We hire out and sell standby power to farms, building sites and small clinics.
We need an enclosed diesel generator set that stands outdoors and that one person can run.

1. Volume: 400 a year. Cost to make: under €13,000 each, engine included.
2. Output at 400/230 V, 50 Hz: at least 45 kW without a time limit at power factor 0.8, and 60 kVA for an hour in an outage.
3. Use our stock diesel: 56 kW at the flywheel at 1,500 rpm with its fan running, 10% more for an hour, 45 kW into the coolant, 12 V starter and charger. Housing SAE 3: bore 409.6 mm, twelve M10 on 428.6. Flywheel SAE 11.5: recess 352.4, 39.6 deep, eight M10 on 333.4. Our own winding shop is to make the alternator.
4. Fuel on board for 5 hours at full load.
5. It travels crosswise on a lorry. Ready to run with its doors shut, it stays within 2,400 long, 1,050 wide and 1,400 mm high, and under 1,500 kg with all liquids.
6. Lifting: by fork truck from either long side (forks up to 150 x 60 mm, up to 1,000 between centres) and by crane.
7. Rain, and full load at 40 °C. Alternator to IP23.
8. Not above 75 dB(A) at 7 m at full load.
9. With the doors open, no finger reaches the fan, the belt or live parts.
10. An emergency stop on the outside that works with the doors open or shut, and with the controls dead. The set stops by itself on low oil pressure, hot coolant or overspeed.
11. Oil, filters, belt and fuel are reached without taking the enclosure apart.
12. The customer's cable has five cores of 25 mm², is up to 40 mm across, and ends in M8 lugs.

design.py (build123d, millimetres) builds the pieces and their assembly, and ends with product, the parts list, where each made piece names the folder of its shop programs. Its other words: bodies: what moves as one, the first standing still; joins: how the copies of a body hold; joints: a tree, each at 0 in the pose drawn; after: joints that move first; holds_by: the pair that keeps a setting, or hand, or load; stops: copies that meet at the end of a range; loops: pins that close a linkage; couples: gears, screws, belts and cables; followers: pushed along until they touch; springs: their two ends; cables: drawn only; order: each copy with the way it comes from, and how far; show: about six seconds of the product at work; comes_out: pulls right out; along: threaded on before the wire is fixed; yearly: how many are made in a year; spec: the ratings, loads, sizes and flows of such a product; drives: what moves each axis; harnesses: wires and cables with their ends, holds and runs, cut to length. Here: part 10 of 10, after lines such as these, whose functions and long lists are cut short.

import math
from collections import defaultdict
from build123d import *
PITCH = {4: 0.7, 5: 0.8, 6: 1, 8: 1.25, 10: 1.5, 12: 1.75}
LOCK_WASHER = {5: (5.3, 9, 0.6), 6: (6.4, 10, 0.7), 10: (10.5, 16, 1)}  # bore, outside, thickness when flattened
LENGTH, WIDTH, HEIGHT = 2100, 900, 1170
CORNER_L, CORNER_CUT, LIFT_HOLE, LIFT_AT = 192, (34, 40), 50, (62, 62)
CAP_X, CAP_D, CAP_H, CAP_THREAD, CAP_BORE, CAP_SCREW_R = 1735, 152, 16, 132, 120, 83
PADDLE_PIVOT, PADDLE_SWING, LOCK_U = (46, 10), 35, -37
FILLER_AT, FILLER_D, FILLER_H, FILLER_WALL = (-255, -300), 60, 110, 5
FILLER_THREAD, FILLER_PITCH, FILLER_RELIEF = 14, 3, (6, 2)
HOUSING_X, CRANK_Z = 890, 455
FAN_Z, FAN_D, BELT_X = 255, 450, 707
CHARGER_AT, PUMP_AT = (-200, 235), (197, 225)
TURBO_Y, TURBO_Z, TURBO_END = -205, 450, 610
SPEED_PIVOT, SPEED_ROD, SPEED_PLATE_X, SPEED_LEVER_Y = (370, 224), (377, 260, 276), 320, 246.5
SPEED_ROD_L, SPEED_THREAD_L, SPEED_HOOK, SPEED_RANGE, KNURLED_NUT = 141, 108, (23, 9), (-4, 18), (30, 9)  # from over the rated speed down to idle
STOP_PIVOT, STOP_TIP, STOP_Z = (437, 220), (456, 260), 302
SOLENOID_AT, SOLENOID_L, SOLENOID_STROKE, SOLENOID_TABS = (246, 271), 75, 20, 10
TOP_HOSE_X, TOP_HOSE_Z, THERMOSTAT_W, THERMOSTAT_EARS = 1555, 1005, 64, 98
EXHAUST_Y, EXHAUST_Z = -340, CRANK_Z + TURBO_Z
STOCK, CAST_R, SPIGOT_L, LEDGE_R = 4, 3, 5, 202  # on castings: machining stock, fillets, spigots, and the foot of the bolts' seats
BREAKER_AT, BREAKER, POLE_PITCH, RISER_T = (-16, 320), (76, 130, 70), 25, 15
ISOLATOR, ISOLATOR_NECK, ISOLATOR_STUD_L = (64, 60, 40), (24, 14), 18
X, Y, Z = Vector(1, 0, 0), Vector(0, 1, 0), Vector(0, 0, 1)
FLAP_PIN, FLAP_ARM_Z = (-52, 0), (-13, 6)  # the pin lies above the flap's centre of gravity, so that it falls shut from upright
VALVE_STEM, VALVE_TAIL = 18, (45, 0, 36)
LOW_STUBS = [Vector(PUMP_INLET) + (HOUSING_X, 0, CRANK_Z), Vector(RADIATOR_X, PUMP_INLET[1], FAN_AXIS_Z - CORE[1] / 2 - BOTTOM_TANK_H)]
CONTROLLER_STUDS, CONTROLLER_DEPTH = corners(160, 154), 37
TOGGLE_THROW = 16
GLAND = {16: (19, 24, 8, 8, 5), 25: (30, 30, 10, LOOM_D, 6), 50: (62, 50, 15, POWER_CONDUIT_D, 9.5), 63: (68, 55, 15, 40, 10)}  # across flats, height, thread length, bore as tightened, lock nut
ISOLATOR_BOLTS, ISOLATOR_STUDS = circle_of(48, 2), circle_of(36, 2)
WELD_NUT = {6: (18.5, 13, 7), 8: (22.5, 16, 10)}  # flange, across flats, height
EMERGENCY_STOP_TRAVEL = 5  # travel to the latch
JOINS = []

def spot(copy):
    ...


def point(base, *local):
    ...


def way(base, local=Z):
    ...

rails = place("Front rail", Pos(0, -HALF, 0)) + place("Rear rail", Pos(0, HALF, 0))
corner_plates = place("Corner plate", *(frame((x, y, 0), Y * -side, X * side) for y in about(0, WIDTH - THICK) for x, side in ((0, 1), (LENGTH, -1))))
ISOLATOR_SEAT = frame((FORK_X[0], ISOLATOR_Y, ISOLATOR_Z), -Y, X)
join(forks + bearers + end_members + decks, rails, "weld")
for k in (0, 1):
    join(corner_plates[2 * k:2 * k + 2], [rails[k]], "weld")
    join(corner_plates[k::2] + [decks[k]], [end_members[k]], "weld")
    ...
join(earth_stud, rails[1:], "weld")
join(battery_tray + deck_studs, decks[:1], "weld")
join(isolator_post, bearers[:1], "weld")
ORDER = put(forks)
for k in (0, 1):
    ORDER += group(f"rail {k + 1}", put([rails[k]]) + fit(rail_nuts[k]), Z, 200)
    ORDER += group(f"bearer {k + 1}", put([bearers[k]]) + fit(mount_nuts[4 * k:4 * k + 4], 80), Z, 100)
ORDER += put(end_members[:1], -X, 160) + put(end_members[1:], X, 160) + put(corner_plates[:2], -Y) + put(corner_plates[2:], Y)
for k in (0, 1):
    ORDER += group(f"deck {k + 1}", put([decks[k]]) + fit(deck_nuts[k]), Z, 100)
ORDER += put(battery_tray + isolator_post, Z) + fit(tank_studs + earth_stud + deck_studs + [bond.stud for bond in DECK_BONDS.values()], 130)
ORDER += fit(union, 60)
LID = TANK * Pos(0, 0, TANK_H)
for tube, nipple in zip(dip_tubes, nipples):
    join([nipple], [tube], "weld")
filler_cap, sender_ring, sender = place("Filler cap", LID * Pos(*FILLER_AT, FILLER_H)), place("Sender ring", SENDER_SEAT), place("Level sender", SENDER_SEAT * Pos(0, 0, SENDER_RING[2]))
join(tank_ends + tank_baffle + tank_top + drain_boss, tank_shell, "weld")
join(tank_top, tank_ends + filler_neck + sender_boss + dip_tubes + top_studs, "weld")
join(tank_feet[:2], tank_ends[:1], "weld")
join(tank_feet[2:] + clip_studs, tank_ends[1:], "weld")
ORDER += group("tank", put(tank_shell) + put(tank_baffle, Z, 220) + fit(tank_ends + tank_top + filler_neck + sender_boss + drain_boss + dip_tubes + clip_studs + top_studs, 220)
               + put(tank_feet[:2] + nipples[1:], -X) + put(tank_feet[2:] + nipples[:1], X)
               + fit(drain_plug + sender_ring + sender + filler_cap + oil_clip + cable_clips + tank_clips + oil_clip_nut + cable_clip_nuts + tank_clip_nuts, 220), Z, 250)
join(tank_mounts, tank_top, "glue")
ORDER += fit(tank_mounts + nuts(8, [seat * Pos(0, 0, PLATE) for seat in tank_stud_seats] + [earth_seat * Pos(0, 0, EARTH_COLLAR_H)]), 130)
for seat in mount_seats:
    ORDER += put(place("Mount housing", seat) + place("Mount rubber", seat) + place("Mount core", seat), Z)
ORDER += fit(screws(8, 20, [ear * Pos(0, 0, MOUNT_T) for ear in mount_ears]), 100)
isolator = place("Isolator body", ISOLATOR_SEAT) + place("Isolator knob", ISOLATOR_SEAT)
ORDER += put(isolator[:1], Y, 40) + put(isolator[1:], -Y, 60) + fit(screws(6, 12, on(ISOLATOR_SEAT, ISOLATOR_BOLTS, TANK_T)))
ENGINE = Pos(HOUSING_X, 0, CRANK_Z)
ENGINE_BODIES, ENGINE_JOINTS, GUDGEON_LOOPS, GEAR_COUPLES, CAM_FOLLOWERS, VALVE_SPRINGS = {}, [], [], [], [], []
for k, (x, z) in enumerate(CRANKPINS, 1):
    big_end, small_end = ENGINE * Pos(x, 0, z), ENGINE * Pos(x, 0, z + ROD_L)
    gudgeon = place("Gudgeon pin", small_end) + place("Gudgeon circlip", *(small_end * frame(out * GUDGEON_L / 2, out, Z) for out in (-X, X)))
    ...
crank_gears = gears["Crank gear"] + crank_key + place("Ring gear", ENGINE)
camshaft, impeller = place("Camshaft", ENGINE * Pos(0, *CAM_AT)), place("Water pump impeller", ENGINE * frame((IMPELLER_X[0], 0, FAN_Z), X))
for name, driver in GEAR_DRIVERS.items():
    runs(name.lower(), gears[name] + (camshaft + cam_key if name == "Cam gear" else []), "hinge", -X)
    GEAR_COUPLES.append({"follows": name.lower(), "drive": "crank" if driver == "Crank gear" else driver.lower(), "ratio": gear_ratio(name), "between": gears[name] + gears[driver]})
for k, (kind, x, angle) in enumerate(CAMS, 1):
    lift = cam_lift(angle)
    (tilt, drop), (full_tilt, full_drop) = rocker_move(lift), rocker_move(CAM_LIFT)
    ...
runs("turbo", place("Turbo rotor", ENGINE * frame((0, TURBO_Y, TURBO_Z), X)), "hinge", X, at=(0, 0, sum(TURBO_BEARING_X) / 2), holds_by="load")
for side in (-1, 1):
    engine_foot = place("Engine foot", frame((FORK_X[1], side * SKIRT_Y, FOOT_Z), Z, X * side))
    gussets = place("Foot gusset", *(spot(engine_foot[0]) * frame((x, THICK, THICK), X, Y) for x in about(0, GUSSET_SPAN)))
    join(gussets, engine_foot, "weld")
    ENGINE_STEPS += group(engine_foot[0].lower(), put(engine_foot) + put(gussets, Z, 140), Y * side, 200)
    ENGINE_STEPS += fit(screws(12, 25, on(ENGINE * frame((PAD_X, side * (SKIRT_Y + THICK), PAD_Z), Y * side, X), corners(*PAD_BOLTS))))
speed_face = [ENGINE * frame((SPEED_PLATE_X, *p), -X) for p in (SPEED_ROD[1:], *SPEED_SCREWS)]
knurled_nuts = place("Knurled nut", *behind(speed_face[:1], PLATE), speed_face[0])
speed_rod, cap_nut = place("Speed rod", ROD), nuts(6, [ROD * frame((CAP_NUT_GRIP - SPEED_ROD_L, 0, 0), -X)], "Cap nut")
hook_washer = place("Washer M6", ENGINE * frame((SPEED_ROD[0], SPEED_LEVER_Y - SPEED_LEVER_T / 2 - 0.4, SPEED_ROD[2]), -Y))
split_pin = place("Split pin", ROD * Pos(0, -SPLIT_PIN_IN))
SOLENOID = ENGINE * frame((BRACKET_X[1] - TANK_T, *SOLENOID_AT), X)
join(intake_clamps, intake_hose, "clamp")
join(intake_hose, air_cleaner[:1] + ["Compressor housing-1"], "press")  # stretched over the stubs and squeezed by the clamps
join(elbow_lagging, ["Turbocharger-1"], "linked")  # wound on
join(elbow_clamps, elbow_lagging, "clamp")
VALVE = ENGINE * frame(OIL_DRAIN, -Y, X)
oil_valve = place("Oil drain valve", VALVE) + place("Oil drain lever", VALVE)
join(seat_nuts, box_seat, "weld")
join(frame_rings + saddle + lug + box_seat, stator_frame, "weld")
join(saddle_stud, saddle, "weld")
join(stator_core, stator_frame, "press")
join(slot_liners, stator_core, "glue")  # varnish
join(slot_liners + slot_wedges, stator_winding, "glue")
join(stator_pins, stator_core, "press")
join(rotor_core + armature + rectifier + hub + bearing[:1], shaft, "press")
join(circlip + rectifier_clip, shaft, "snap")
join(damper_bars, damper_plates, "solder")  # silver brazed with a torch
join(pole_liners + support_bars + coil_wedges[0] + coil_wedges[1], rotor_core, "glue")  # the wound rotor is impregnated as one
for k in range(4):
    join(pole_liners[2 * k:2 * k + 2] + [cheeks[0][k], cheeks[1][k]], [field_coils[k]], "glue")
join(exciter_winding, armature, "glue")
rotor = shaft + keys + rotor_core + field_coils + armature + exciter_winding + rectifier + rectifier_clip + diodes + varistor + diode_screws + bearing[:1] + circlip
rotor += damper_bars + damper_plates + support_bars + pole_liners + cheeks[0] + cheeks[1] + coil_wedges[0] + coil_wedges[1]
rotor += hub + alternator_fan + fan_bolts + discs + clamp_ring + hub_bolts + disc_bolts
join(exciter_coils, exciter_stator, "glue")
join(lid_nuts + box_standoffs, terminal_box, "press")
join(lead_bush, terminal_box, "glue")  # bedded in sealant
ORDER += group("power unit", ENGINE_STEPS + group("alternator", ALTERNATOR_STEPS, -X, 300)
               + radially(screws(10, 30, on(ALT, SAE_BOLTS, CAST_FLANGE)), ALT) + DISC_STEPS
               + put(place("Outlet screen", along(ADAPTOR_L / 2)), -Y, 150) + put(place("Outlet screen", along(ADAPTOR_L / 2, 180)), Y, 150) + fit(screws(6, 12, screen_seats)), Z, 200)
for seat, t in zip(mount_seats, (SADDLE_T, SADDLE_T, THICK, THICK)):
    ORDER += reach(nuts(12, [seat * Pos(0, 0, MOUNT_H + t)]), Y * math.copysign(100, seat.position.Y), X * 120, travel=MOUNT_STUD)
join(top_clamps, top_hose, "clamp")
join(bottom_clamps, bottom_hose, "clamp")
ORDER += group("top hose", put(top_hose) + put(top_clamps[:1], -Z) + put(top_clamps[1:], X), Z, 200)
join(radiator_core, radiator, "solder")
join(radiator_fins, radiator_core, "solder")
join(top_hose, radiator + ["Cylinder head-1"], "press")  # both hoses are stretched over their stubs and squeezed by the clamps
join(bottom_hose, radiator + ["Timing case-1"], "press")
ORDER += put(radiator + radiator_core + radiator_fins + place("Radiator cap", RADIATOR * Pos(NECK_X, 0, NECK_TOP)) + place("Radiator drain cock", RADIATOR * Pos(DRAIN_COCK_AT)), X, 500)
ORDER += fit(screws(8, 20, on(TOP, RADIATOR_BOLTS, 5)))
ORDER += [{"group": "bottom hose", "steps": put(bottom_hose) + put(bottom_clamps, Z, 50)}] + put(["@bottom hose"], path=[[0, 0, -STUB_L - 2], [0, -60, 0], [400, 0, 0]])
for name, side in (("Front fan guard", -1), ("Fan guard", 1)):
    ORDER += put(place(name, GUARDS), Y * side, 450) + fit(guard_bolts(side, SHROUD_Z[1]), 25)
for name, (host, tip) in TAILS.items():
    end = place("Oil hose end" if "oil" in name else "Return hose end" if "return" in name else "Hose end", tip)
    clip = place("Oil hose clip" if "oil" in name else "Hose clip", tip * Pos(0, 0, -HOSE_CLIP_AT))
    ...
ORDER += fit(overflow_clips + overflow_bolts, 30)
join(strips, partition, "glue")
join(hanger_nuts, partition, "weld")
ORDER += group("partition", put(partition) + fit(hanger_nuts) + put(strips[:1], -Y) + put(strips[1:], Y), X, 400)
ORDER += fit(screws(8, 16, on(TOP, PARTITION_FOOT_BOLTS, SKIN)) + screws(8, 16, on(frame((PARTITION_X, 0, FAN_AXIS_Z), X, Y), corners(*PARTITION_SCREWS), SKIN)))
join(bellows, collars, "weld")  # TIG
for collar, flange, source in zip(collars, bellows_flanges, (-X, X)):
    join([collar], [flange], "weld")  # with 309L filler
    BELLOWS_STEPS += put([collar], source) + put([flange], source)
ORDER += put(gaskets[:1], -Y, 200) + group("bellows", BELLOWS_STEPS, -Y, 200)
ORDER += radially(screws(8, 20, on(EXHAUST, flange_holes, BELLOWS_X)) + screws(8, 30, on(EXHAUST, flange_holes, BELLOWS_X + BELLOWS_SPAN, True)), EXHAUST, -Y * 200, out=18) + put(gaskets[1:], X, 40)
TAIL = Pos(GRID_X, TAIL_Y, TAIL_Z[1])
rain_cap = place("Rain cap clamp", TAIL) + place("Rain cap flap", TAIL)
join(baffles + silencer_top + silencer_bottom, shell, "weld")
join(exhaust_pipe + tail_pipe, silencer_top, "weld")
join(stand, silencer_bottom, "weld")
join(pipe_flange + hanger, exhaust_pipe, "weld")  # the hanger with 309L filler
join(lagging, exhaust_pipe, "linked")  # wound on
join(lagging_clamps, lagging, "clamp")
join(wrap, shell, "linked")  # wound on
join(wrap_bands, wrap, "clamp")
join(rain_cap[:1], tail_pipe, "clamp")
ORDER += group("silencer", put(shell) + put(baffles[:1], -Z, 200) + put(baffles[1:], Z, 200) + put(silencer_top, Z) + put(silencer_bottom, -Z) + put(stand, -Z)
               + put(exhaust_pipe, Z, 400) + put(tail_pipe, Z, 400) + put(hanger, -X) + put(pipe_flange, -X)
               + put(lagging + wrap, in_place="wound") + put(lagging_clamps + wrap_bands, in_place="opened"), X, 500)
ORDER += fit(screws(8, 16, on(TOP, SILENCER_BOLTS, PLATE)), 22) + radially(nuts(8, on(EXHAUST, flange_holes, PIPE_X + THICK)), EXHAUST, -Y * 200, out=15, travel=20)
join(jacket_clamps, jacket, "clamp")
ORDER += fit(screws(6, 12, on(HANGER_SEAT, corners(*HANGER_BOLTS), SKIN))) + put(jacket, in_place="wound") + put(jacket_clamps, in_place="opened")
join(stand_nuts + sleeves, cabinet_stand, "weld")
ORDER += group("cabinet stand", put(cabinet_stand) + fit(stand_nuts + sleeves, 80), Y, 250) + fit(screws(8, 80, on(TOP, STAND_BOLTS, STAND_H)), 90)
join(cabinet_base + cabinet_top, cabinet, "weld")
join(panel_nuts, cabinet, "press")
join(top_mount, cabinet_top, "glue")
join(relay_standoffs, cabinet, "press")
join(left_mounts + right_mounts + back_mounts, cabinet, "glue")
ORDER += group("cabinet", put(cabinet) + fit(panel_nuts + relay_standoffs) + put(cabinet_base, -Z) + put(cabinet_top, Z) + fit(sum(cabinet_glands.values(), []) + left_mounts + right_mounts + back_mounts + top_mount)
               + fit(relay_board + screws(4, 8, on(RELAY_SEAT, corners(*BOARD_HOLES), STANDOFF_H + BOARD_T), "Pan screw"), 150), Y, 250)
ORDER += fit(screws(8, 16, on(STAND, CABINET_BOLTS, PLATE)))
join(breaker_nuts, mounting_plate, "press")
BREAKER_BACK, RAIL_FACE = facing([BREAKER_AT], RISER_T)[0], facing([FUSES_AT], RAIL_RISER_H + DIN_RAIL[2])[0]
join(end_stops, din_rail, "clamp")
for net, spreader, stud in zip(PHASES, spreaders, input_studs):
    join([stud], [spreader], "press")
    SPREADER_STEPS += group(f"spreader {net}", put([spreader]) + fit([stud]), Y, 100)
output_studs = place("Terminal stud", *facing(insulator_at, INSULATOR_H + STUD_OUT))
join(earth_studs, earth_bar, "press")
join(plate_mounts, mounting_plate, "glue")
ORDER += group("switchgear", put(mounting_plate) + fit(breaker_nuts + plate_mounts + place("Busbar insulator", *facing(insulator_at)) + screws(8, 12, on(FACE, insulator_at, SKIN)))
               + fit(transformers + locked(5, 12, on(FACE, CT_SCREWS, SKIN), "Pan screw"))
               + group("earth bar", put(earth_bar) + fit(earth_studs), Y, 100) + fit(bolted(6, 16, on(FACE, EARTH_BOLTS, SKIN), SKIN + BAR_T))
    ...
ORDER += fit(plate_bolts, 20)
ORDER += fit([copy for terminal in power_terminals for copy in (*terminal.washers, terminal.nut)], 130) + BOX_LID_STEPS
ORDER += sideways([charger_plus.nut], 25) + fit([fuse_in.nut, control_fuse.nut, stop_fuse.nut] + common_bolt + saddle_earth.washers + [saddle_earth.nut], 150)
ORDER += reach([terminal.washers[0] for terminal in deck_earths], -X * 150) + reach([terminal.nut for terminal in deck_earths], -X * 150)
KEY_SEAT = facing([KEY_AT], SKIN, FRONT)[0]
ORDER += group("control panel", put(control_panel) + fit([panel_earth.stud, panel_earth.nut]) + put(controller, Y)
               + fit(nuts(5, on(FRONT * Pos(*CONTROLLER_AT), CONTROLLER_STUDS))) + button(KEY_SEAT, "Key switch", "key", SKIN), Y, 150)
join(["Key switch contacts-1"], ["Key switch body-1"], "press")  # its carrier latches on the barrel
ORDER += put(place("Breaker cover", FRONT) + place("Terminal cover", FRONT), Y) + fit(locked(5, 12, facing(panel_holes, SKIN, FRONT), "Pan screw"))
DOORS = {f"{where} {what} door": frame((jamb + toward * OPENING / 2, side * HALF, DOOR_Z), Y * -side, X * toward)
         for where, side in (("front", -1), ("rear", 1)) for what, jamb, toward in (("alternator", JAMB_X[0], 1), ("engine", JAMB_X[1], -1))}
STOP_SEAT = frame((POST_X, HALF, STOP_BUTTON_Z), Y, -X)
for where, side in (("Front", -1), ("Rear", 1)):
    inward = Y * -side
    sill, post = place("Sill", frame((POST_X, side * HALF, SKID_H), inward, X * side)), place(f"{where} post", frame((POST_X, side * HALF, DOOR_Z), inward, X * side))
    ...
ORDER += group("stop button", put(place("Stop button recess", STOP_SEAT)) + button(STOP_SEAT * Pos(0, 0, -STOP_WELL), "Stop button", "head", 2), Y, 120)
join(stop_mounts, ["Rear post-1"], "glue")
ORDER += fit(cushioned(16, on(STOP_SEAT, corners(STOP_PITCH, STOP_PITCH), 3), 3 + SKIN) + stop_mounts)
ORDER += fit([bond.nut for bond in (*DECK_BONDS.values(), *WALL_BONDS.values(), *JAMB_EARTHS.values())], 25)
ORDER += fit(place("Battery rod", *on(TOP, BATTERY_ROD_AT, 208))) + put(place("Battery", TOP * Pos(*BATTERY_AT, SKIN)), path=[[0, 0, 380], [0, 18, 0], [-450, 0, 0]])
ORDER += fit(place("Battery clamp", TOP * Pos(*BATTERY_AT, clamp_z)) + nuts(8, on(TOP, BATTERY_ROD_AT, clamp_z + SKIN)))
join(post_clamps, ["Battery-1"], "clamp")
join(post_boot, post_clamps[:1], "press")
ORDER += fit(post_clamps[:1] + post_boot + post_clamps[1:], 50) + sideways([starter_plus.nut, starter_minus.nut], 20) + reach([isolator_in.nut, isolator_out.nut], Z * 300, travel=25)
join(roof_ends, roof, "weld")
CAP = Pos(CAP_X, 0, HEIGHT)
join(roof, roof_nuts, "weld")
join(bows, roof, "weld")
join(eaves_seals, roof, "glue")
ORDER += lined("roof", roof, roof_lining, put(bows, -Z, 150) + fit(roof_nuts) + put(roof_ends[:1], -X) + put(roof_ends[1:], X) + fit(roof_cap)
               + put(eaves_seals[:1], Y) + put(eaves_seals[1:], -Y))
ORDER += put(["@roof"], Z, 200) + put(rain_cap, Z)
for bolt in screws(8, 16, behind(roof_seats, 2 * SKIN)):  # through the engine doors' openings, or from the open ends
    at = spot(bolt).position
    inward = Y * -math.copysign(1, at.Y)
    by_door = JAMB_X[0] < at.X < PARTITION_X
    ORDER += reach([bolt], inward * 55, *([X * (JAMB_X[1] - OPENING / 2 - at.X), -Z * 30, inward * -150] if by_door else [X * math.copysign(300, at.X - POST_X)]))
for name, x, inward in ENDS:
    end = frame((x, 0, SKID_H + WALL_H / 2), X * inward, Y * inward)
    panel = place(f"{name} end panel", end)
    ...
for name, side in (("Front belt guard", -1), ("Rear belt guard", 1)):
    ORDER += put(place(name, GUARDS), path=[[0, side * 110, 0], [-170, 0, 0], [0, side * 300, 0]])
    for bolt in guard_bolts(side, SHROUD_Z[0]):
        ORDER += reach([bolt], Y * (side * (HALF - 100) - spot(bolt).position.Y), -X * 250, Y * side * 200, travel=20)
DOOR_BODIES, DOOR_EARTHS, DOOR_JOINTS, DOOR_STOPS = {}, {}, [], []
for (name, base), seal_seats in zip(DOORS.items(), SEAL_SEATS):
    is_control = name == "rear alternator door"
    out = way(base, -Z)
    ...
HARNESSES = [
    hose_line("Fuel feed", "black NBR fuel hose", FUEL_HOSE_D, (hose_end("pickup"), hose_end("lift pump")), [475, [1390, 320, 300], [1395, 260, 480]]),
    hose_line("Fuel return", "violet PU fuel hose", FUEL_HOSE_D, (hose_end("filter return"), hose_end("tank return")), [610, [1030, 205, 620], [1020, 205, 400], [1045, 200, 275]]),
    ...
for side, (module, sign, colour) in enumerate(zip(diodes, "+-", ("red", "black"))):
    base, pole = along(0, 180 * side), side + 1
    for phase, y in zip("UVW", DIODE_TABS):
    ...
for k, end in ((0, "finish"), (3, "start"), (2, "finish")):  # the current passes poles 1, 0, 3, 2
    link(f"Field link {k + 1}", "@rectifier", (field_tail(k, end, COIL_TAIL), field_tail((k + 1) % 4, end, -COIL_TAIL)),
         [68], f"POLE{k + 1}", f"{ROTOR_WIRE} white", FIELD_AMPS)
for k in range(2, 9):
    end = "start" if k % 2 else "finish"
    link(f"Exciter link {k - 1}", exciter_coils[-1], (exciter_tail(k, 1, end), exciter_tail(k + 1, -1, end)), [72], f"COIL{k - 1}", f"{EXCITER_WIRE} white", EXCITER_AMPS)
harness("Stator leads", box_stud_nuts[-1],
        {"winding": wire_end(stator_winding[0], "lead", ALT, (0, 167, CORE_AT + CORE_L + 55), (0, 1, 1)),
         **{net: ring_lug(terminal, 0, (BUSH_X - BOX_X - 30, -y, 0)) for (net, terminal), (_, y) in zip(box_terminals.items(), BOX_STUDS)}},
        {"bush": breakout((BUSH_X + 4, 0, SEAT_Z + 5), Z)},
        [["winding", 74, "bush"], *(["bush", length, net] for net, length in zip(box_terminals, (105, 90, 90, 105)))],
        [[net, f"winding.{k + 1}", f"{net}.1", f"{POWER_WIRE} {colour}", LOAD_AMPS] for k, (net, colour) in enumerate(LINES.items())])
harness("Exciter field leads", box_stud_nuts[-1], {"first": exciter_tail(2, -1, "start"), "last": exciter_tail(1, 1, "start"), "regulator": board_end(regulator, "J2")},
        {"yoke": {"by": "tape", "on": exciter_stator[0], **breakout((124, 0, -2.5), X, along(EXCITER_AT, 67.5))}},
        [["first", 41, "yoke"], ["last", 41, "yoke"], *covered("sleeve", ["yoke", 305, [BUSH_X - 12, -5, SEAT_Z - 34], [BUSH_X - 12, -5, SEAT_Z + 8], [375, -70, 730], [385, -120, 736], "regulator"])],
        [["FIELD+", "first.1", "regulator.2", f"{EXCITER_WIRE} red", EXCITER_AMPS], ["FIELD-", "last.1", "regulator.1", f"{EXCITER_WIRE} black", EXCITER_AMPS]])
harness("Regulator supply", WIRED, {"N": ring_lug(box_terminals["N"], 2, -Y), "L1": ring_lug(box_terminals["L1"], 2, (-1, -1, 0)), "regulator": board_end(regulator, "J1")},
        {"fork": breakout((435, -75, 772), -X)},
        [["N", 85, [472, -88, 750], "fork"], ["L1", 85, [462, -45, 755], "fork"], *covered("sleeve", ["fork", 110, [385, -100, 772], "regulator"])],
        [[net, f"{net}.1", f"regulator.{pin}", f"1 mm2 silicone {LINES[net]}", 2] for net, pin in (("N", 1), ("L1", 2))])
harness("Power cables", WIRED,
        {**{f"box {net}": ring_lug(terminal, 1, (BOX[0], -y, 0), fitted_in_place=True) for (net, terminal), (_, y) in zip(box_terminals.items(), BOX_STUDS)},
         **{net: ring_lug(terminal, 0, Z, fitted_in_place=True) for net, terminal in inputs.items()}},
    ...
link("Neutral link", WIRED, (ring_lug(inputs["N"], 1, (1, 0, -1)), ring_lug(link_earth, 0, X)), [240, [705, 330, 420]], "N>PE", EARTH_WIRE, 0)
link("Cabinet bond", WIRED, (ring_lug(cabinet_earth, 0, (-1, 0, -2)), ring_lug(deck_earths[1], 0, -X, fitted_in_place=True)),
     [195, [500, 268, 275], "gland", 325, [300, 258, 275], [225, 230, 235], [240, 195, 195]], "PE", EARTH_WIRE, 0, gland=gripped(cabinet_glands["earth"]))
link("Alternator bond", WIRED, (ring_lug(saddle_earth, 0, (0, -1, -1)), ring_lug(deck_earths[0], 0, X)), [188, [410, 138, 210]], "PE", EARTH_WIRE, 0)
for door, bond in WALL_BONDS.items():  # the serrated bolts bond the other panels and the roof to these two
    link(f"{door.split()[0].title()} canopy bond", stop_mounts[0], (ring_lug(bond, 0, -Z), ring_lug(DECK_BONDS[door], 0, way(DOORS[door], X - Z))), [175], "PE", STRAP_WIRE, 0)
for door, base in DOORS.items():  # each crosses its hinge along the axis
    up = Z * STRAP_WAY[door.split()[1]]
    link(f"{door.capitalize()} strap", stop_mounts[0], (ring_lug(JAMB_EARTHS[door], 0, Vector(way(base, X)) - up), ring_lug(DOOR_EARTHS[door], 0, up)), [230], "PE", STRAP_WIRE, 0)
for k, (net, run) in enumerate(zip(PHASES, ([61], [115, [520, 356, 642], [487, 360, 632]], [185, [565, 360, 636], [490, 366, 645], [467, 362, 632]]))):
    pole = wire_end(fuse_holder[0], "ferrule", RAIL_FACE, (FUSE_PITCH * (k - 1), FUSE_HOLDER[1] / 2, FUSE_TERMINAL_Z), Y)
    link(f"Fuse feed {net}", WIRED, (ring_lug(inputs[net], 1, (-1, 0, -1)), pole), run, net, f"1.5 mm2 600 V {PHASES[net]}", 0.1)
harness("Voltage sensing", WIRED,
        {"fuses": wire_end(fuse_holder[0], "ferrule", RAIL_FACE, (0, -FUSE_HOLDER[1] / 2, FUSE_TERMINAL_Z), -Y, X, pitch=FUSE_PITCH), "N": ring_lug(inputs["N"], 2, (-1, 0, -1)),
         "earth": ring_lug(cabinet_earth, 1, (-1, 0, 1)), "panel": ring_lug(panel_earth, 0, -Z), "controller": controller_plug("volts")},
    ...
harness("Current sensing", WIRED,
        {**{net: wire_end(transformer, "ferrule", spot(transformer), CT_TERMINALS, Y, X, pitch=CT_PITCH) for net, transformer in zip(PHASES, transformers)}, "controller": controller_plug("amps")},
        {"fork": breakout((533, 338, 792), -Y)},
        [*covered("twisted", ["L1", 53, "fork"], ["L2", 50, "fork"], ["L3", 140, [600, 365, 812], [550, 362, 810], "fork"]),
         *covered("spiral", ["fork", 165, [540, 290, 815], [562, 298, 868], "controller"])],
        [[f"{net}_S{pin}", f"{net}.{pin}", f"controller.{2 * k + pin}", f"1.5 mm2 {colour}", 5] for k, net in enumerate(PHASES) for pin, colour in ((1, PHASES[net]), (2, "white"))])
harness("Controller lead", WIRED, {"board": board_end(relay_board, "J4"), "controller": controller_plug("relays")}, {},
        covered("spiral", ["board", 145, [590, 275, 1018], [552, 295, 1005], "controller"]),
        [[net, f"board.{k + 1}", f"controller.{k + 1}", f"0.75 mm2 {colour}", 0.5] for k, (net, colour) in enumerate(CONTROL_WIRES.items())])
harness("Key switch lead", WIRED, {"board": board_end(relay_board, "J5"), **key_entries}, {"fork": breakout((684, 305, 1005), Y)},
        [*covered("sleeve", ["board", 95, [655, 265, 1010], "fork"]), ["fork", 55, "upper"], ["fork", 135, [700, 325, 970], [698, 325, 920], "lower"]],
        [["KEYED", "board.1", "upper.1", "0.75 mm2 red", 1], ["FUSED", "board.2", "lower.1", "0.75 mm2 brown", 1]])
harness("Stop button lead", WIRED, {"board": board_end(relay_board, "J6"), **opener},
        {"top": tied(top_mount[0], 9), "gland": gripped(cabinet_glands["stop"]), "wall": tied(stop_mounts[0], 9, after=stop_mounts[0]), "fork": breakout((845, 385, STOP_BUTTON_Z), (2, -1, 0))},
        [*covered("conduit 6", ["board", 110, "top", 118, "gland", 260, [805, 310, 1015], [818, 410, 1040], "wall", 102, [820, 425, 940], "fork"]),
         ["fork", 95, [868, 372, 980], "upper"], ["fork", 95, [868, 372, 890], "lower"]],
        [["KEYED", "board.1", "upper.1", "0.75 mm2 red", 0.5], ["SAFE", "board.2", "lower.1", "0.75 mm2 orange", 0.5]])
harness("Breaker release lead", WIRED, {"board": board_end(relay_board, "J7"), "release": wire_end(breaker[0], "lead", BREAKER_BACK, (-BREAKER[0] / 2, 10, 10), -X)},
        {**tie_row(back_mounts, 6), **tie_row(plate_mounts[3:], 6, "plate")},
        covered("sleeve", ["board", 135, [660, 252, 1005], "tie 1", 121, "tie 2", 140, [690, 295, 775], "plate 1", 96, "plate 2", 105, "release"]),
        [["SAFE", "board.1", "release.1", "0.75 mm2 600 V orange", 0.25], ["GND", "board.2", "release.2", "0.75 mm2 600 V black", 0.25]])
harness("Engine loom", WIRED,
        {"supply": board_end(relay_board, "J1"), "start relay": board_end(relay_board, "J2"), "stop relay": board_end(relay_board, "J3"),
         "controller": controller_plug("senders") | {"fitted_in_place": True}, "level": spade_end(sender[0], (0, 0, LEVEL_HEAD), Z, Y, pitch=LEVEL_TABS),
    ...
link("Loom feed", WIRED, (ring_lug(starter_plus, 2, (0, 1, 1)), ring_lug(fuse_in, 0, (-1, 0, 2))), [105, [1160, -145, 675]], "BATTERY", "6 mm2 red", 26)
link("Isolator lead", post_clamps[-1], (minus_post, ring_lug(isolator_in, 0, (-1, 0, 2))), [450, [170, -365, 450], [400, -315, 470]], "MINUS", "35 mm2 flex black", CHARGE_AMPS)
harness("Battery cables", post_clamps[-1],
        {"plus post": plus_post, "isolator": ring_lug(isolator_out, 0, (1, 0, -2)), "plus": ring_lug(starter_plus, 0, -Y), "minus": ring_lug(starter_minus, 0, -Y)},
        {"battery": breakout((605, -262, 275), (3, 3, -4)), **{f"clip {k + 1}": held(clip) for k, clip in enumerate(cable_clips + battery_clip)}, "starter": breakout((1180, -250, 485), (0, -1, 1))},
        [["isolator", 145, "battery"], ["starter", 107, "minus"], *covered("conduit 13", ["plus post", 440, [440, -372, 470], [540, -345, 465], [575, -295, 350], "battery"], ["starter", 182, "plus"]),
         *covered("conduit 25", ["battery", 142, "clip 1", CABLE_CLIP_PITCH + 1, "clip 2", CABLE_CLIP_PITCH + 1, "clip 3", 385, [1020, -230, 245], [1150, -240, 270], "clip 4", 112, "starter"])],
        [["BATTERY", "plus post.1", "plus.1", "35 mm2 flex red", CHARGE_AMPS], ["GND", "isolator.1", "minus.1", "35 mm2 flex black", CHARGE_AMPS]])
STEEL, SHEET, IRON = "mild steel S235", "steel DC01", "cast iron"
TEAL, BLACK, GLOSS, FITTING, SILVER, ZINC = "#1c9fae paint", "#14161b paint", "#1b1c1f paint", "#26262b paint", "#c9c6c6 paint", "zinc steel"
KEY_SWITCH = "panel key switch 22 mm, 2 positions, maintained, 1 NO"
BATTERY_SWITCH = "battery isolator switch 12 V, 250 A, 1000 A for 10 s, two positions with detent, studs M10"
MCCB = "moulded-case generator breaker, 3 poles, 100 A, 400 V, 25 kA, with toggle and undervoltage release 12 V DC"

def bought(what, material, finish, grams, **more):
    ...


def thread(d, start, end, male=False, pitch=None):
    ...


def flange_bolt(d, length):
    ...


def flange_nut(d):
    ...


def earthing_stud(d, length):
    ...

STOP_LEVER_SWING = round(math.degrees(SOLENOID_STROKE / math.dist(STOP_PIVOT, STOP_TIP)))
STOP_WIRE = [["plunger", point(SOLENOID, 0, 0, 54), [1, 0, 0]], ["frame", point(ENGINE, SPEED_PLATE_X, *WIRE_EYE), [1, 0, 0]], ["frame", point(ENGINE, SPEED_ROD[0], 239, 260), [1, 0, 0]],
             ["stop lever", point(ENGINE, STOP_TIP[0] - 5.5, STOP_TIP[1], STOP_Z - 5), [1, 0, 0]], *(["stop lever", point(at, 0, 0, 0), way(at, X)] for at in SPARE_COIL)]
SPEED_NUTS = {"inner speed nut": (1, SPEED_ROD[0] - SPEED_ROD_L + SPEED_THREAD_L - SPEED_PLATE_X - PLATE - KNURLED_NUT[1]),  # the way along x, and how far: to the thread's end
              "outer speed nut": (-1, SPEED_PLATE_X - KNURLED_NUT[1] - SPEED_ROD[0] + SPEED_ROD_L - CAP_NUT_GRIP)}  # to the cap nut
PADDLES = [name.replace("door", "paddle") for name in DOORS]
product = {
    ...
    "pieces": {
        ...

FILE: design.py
        "Key switch key": bought(KEY_SWITCH, "zinc alloy", "chrome", 24),
        "Key switch nut": bought(KEY_SWITCH, "pa6", "grey plastic", 2.5, threads=[thread(22, (0, 0, -2), (0, 0, -7), pitch=1.5)]),
        "Key switch contacts": bought(KEY_SWITCH, "pa6", "grey plastic", 20),
        "Controller": bought("generator controller with display, 12 V 3 W, cut-out 186 x 141", "ABS V0", "dark grey plastic", 560, threads=[thread(5, (*p, 0), (*p, 10), True) for p in CONTROLLER_STUDS]),
        "Breaker": bought(MCCB, "BMC", "dark grey plastic", 600),
        "Breaker pad": bought(MCCB, "silver-plated copper", "silver", 7.4, threads=[thread(6, (0, 0, 25), (0, 0, 21))]),
        "Breaker toggle": bought(MCCB, "BMC", "black plastic", 12),
        "Busbar insulator": bought("busbar insulator 40 high M8", "BMC with brass inserts", "red plastic", 79.2, threads=[thread(8, (0, 0, 40), (0, 0, 26)), thread(8, (0, 0, 0), (0, 0, 14))]),
        "Current transformer": bought("current transformer 100/5, window 24", "PC V0 with iron and copper", "black plastic", 277, threads=[thread(5, (x, 0, 0), (x, 0, 12)) for x in (-20, 20)]),
        "Forward diode module": bought("three-diode rectifier module 35 A 1200 V, common cathode", "epoxy", "red plastic", 40),
        "Reverse diode module": bought("three-diode rectifier module 35 A 1200 V, common anode", "epoxy", "black plastic", 40),
        "Varistor": bought("potted metal-oxide varistor 250 V, clamps at 650 V, 140 J", "epoxy", "blue plastic", 12),
        "Battery": bought("lead-acid starter battery 12 V 100 Ah, 353 x 175 x 190", "PP", "black plastic", 23000),
        "Plus post clamp": bought("battery post clamp +, crimp barrel 35 mm2, with pinch bolt", "tinned brass", "tin", 95),
        "Minus post clamp": bought("battery post clamp -, crimp barrel 35 mm2, with pinch bolt", "tinned brass", "tin", 100),
        "DIN rail": bought("slotted top-hat rail 35 x 7.5, 70 long", "steel", ZINC, 22),
        "Fuse holder": bought("DIN rail fuse holder, 3 poles, 500 V, with fuses 10 x 38 gG 2 A", "PA6-GF30 V0", "light grey plastic", 190),
        "End stop": bought("DIN rail end clamp 6 wide, clip-on", "PA6 V0", "grey plastic", 6),
        "Tie mount": bought("self-adhesive cable tie mount 25 x 25", "PA6", "black plastic", 1.5),
        "Cable gland M16": bought("cable gland M16 x 1.5, nylon, IP68", "PA6", "black plastic", 8, threads=[thread(16, (0, 0, 0), (0, 0, -GLAND[16][2]), True, 1.5)]),
        "Gland nut M16": bought("gland lock nut M16 x 1.5, nylon", "PA6", "black plastic", 1, threads=[thread(16, (0, 0, 0), (0, 0, GLAND[16][4]), pitch=1.5)]),
        "Cable gland M25": bought("cable gland M25 x 1.5, nylon, IP68", "PA6", "black plastic", 25, threads=[thread(25, (0, 0, 0), (0, 0, -GLAND[25][2]), True, 1.5)]),
        "Gland nut M25": bought("gland lock nut M25 x 1.5, nylon", "PA6", "black plastic", 3, threads=[thread(25, (0, 0, 0), (0, 0, GLAND[25][4]), pitch=1.5)]),
        "Cable gland M50": bought("cable gland M50 x 1.5, nylon, IP68", "PA6", "black plastic", 100, threads=[thread(50, (0, 0, 0), (0, 0, -GLAND[50][2]), True, 1.5)]),
        "Gland nut M50": bought("gland lock nut M50 x 1.5, nylon", "PA6", "black plastic", 15, threads=[thread(50, (0, 0, 0), (0, 0, GLAND[50][4]), pitch=1.5)]),
        "Cable gland M63": bought("cable gland M63 x 1.5, nylon, IP68, clamps 34 to 44, with reducing insert", "PA6", "black plastic", 170, threads=[thread(63, (0, 0, 0), (0, 0, -GLAND[63][2]), True, 1.5)]),
        "Gland nut M63": bought("gland lock nut M63 x 1.5, nylon", "PA6", "black plastic", 25, threads=[thread(63, (0, 0, 0), (0, 0, GLAND[63][4]), pitch=1.5)]),
        "Bearing inner ring": {"bought": "BEARING 6309"},  # 2RS C3, sealed and greased for life
        "Bearing outer ring": {"bought": "BEARING 6309"},
        "Stator pin": bought("slotted spring pin ISO 8752 10 x 20", "spring steel", "blackened steel", 8),
        "Rectifier circlip": bought("shaft circlip DIN 471 55 x 2, groove 52 x 2.15", "spring steel", "blackened steel", 11, flexible=True),
        "Wave washer": bought("wave washer for a bearing of 100, 99 x 89 x 0.5, free height 4", "spring steel", "blackened steel", 6),
        "Sealing ring": bought("sealing ring DIN 7603 A 16 x 20 x 1.5", "copper", "copper", 1.5),
        "Sender ring": bought("sealing ring DIN 7603 A 36 x 42 x 2", "copper", "copper", 6),
        "Silencer lagging": bought("woven glass-fibre exhaust tape 100 x 3, 550 C, 10 m", "fabric", "#d9d4c5 fabric", 900),
        "Silencer band": bought("worm-drive hose clip 230-250", "stainless steel 304", "stainless steel", 75, flexible=True),
        "Post boot": bought("insulating boot for a battery post clamp", "rubber EPDM", "#c0281e plastic", 12),
        "Isolator body": bought(BATTERY_SWITCH, "PA6-GF30", "black plastic", 260, threads=[*(thread(6, (*p, 0), (*p, -12)) for p in ISOLATOR_BOLTS),
                                *(thread(10, (*p, -ISOLATOR[2]), (*p, -ISOLATOR[2] - ISOLATOR_STUD_L), True) for p in ISOLATOR_STUDS)]),
        "Isolator knob": bought(BATTERY_SWITCH, "PA6-GF30", "red plastic", 16),
        "Lock nut M5": {"bought": "ISO7040 M5"},
        "Pan screw M5x20": {"bought": "ISO7045 M5x20"},
        "Circlip": bought("shaft circlip DIN 471 45 x 1.75, groove 42.5 x 1.85", "spring steel", "blackened steel", 8, flexible=True),
        "Hub key": bought("parallel key DIN6885 A 18 x 11 x 50, steel C45", "steel C45", "steel", 72),
        "Core key": bought("parallel key DIN6885 A 20 x 12 x 80, steel C45", "steel C45", "steel", 143),
        "Exciter key": bought("parallel key DIN6885 A 18 x 11 x 32, steel C45", "steel C45", "steel", 44),
        "Flange bolt M6x12": flange_bolt(6, 12),
        "Flange bolt M6x16": flange_bolt(6, 16),
        "Flange bolt M8x12": flange_bolt(8, 12),
        "Flange bolt M8x16": flange_bolt(8, 16),
        "Flange bolt M8x20": flange_bolt(8, 20),
        "Flange bolt M8x25": flange_bolt(8, 25),
        "Flange bolt M8x30": flange_bolt(8, 30),
        "Flange bolt M8x80": flange_bolt(8, 80),
        "Flange bolt M10x20": flange_bolt(10, 20) | {"finish": "brass"},  # yellow passivated zinc
        "Flange bolt M10x30": flange_bolt(10, 30),
        "Flange bolt M10x70": flange_bolt(10, 70),
        "Flange bolt M12x25": flange_bolt(12, 25),
        "Flange nut M5": flange_nut(5),
        "Flange nut M6": flange_nut(6),
        "Flange nut M8": flange_nut(8),
        "Flange nut M10": flange_nut(10),
        "Flange nut M12": flange_nut(12),
        "Cap nut M6": {"bought": "DIN1587 M6"},
        "Washer M6": {"bought": "ISO7089 M6"},
        "Conical washer M8": bought("conical spring washer M8, 8.4 x 18 x 2, DIN 6796", "spring steel", ZINC, 3.1),
        **{f"Lock washer M{d}": bought(f"ribbed conical lock washer M{d}, {bore} x {outside} x {t}", "spring steel", ZINC, round(0.006 * (outside ** 2 - bore ** 2) * t, 2))
           for d, (bore, outside, t) in LOCK_WASHER.items()},
        "Split pin": bought("split pin ISO 1234 1.6 x 12", "steel", ZINC, 0.2, flexible=True),
        "Weld nut M6": bought("flanged weld nut ISO 21670 M6", STEEL, "steel", 8, threads=[thread(6, (0, 0, 0), (0, 0, WELD_NUT[6][2]))]),
        "Weld nut M8": bought("flanged weld nut ISO 21670 M8", STEEL, "steel", 15, threads=[thread(8, (0, 0, 0), (0, 0, WELD_NUT[8][2]))]),
        "Weld stud M8x20": bought("weld stud M8 x 20, ISO 13918 PT, steel 4.8, copper plated", STEEL, "copper plated steel", 7, threads=[thread(8, (0, 0, 1), (0, 0, 20), True)]),
        "Weld stud M6x12": bought("weld stud M6 x 12, ISO 13918 PT, steel 4.8, copper plated", STEEL, "copper plated steel", 3, threads=[thread(6, (0, 0, 1), (0, 0, 12), True)]),
        "Earth stud M8x20": earthing_stud(8, 20),
        "Earth stud M6x15": earthing_stud(6, 15),
        "Pan screw M4x8": {"bought": "ISO7045 M4x8"},
        "Pan screw M5x12": {"bought": "ISO7045 M5x12"},
        "Pan screw M5x16": {"bought": "ISO7045 M5x16"},
        "Cap screw M5x90": {"bought": "ISO4762 M5x90"},
        "Cap screw M6x12": {"bought": "ISO4762 M6x12"},
        "Cap screw M6x40": {"bought": "ISO4762 M6x40"},
        "Cap screw M6x50": {"bought": "ISO4762 M6x50"},
        "Cap screw M10x20": {"bought": "ISO4762 M10x20"},
        "Cap screw M5x40": {"bought": "ISO4762 M5x40"},
        "Countersunk screw M6x16": {"bought": "ISO10642 M6x16", "finish": "blackened steel"},  # fitted with thread lock
        "Terminal stud": {"bought": "ROD M8x45", "material": "brass C360", "finish": "brass"},
        "Battery rod": {"bought": "ROD M8x220"},
        "Clinch nut M5": {"bought": "CLINCH M5"},
        "Clinch stud M8x25": bought("self-clinching busbar stud M8 x 25, ribbed head", "phosphor bronze", "bronze", 11, threads=[thread(8, (0, 0, -5), (0, 0, -25), True)]),
        "Standoff": {"bought": "STANDOFF M4x12"},
    },

    "bodies": {
        "frame": rails, "shaft": ["Crankshaft-1"] + crank_gears + rotor, "fan": ["Cooling fan-1"] + impeller, "charger": ["Charger pulley-1"], **ENGINE_BODIES,
        "plunger": ["Solenoid plunger-1"], "stop lever": ["Stop lever-1"], "rain flap": ["Rain cap flap-1"], "roof cap": ["Roof cap-1"], "filler cap": filler_cap,
        "stop button": ["Stop button head-1"], "key": ["Key switch key-1"], "toggle": ["Breaker toggle-1"], "oil drain lever": oil_valve[1:], "isolator knob": isolator[1:], **DOOR_BODIES,
        "speed rod": speed_rod + cap_nut + hook_washer + split_pin, "speed lever": ["Speed lever-1"], "inner speed nut": knurled_nuts[:1], "outer speed nut": knurled_nuts[1:],
    },
    "joins": JOINS,
    "joints": [
        {"name": "crank", "type": "hinge", "on": "frame", "moves": "shaft", "at": [HOUSING_X, 0, CRANK_Z], "axis": [-1, 0, 0]},
        {"name": "fan", "type": "hinge", "on": "frame", "moves": "fan", "at": point(ENGINE, BELT_X, 0, FAN_Z), "axis": [-1, 0, 0]},
        {"name": "charger", "type": "hinge", "on": "frame", "moves": "charger", "at": point(ENGINE, BELT_X, *CHARGER_AT), "axis": [-1, 0, 0]},
        {"name": "stop solenoid", "type": "slide", "on": "frame", "moves": "plunger", "at": point(SOLENOID, 0, 0, 0), "axis": [-1, 0, 0], "range": [0, SOLENOID_STROKE]},
        {"name": "stop lever", "type": "hinge", "on": "frame", "moves": "stop lever", "at": point(ENGINE, *STOP_PIVOT, STOP_Z), "axis": [0, 0, 1], "range": [0, STOP_LEVER_SWING]},
        {"name": "speed", "type": "slide", "on": "frame", "moves": "speed rod", "at": point(speed_face[0], 0, 0, 0), "axis": [1, 0, 0], "range": list(SPEED_RANGE),
         "after": {nut: 360 * abs(end) for nut, end in zip(SPEED_NUTS, SPEED_RANGE)}, "holds_by": [knurled_nuts[0], "Speed plate-1"]},
        *({"name": name, "type": "screw", "on": "speed rod", "moves": name, "at": point(speed_face[0], 0, 0, 0), "axis": [side, 0, 0], "pitch": PITCH[6], "range": [0, round(360 * run)]}
          for name, (side, run) in SPEED_NUTS.items()),
        {"name": "speed lever", "type": "hinge", "on": "frame", "moves": "speed lever", "at": point(ENGINE, SPEED_PIVOT[0], SPEED_LEVER_Y, SPEED_PIVOT[1]), "axis": [0, 1, 0], "range": [-5, 19]},
        {"name": "rain flap", "type": "hinge", "on": "frame", "moves": "rain flap", "at": point(TAIL, 0, *FLAP_PIN), "axis": [1, 0, 0], "range": [0, 90], "holds_by": "load"},
        {"name": "roof cap", "type": "screw", "on": "frame", "moves": "roof cap", "at": point(CAP, 0, 0, 0), "axis": [0, 0, 1], "pitch": 4, "range": [0, 720], "comes_out": True},
        {"name": "filler cap", "type": "screw", "on": "frame", "moves": "filler cap", "at": point(LID, *FILLER_AT, FILLER_H), "axis": [0, 0, 1], "pitch": FILLER_PITCH, "range": [0, 1440], "comes_out": True},
        {"name": "stop button", "type": "slide", "on": "frame", "moves": "stop button", "at": point(STOP_SEAT, 0, 0, 0), "axis": [0, -1, 0], "range": [0, EMERGENCY_STOP_TRAVEL],
         "holds_by": ["Stop button body-1", "Stop button head-1"]},
        {"name": "key", "type": "hinge", "on": "frame", "moves": "key", "at": point(KEY_SEAT, 0, 0, 0), "axis": [0, -1, 0], "range": [0, 90], "holds_by": ["Key switch body-1", "Key switch key-1"]},
        {"name": "breaker", "type": "slide", "on": "frame", "moves": "toggle", "at": point(BREAKER_BACK, 0, 0, BREAKER[2]), "axis": [0, 0, 1], "range": [0, TOGGLE_THROW],
         "holds_by": ["Breaker-1", "Breaker toggle-1"]},
        {"name": "oil drain", "type": "hinge", "on": "frame", "moves": "oil drain lever", "at": point(VALVE, 0, 0, VALVE_STEM), "axis": way(VALVE, Y), "range": [0, 90], "holds_by": oil_valve},
        {"name": "isolator", "type": "hinge", "on": "frame", "moves": "isolator knob", "at": point(ISOLATOR_SEAT, 0, 0, 0), "axis": way(ISOLATOR_SEAT), "range": [0, 90], "holds_by": isolator},
        *DOOR_JOINTS,
        *ENGINE_JOINTS,
    ],
    "stops": DOOR_STOPS + [{"joint": "rain flap", "at": 0, "between": ["Rain cap flap-1", "Tail pipe-1"]}, {"joint": "rain flap", "at": 90, "between": rain_cap},
                           *({"joint": "breaker", "at": at, "between": ["Breaker toggle-1", "Breaker-1"]} for at in (0, TOGGLE_THROW)),
                           *({"joint": "speed", "at": at, "between": [nut, "Speed plate-1"]} for at, nut in zip(SPEED_RANGE, knurled_nuts)),
                           {"joint": "outer speed nut", "at": 360 * SPEED_NUTS["outer speed nut"][1], "between": knurled_nuts[1:] + cap_nut}],
    "loops": [{"between": ["speed lever", "speed rod"], "type": "slot", "at": point(ENGINE, SPEED_ROD[0], SPEED_LEVER_Y, SPEED_ROD[2]), "axis": [0, 1, 0], "along": [0, 0, 1]},
              *GUDGEON_LOOPS],
    "couples": [
        {"follows": "fan", "drive": "crank", "between": ["Cooling fan-1", "Crankshaft-1"], "belt": "Fan belt-1"},
        {"follows": "charger", "drive": "crank", "between": ["Charger pulley-1", "Crankshaft-1"], "belt": "Fan belt-1"},
        {"follows": "stop lever", "drive": "stop solenoid", "ratio": STOP_LEVER_SWING / SOLENOID_STROKE, "cable": True},
        *GEAR_COUPLES,
    ],
    "followers": CAM_FOLLOWERS,
    "springs": VALVE_SPRINGS,
    "drives": [
        {"joint": "crank", "by": ["Engine block-1", "Crankshaft-1"], "rated": 356, "peak": 392, "speed": 9000, "brake": False},  # 56 kW at 1500 rpm, 10% overload
        {"joint": "stop solenoid", "by": ["Stop solenoid-1", "Solenoid plunger-1"], "rated": 60, "peak": 60, "speed": 200, "brake": False},
    ],
    # Supplies and loads
    #   400/230 V 99 A: stator winding - terminal block - 4 x 25 mm2 through the current transformers - breaker - busbars - output studs
    #   230 V 2 A: terminal block - regulator board - exciter coils (105 V 1.5 A); exciter winding - diode modules - field coils (92 V 22 A when hot)
    #   12 V 400 A: battery - 2 x 35 mm2, with the isolator in the minus lead - starter motor; charging alternator (14 V 35 A) - 10 mm2 - the starter's battery stud
    #   12 V 16 A: battery stud - loom fuse 30 A - fuses on the relay board - key switch - controller, whose hold contact bridges the key until the engine stands
    #   key switch - stop button - the controller's stop input and the feed of its crank output: either one stops the engine and bars the starter
    #   the same line holds in the breaker's undervoltage release (0.25 A): button, key, a blown fuse or a lost lead trips the output
    #   12 V 10 A: battery stud - loom fuse 15 A - the stop button's closing contact - stop solenoid - battery minus: this needs neither controller nor relay board
    #   relay board - starter solenoid (15 A) and stop solenoid (10 A for 20 s); oil pressure, coolant temperature and fuel level senders - controller, whose common is wired to the block
    "cables": [{"d": 2, "finish": "steel", "through": STOP_WIRE}],
    "harnesses": HARNESSES,
    "order": ORDER,
    "show": [
        {"move": dict.fromkeys(PADDLES, PADDLE_SWING), "seconds": 0.4},
        {"move": dict.fromkeys(DOORS, 125), "seconds": 1.4},
        {"move": {**dict.fromkeys(PADDLES, 0), "key": 90}, "seconds": 0.4},
        {"move": {"crank": 360, "turbo": 720, "rain flap": 70}, "seconds": 1},
        {"move": {"crank": 1800, "turbo": 3600, "breaker": TOGGLE_THROW}, "seconds": 2.4, "steady": True},
        {"move": {"crank": 2160, "turbo": 4320, "breaker": 0, "stop solenoid": SOLENOID_STROKE, "rain flap": 0}, "seconds": 1},
    ],
    "spec": {
        "size": [LENGTH, WIDTH, HEIGHT + CAP_H],
        "grams": 1_000_000,
        "volts": 400, "amps": 99, "hz": 50, "ka": 25, "watts": 55000, "watts_lost": 6000, "cooling": "forced air", "ip": "IP23", "rpm": 1500, "use": "outdoor",
        "hot": {"Exhaust manifold-1": 480, "Turbocharger-1": 450},
        "loads": [{"joint": "crank", "newton_metres": 356}, *({"on": plate, "newtons": 3000, "way": [0, 0, 1], "at": point(spot(plate), *LIFT_AT, 0)} for plate in corner_plates)],
        "flows": [{"of": "exhaust gas", "bar": 0.1, "in": [HOUSING_X + TURBO_END - 10, EXHAUST_Y, EXHAUST_Z], "out": point(TAIL, 0, 0, -10), "open": {"rain flap": 70}, "bore": 18},  # of each of a baffle's 15 holes
                  {"of": "coolant", "bar": 0.9, "in": [TOP_HOSE_X, 0, TOP_HOSE_Z - 130], "out": list(LOW_STUBS[0])}],
        "mates": [["Flywheel housing-1", "SAE housing 3"], ["Adaptor-1", "SAE adaptor 3", [HOUSING_X + SPIGOT_L, 0, CRANK_Z], [1, 0, 0]],
                  ["Crankshaft-1", "SAE flywheel 11.5"], ["Coupling disc-2", "SAE disc 11.5"],
                  [output_studs[0], "stud M8"], ["Control panel-1", "22 mm hole"], ["Cabinet body-1", "gland hole M50"], ["Battery-1", "battery post +"]],
    },
}
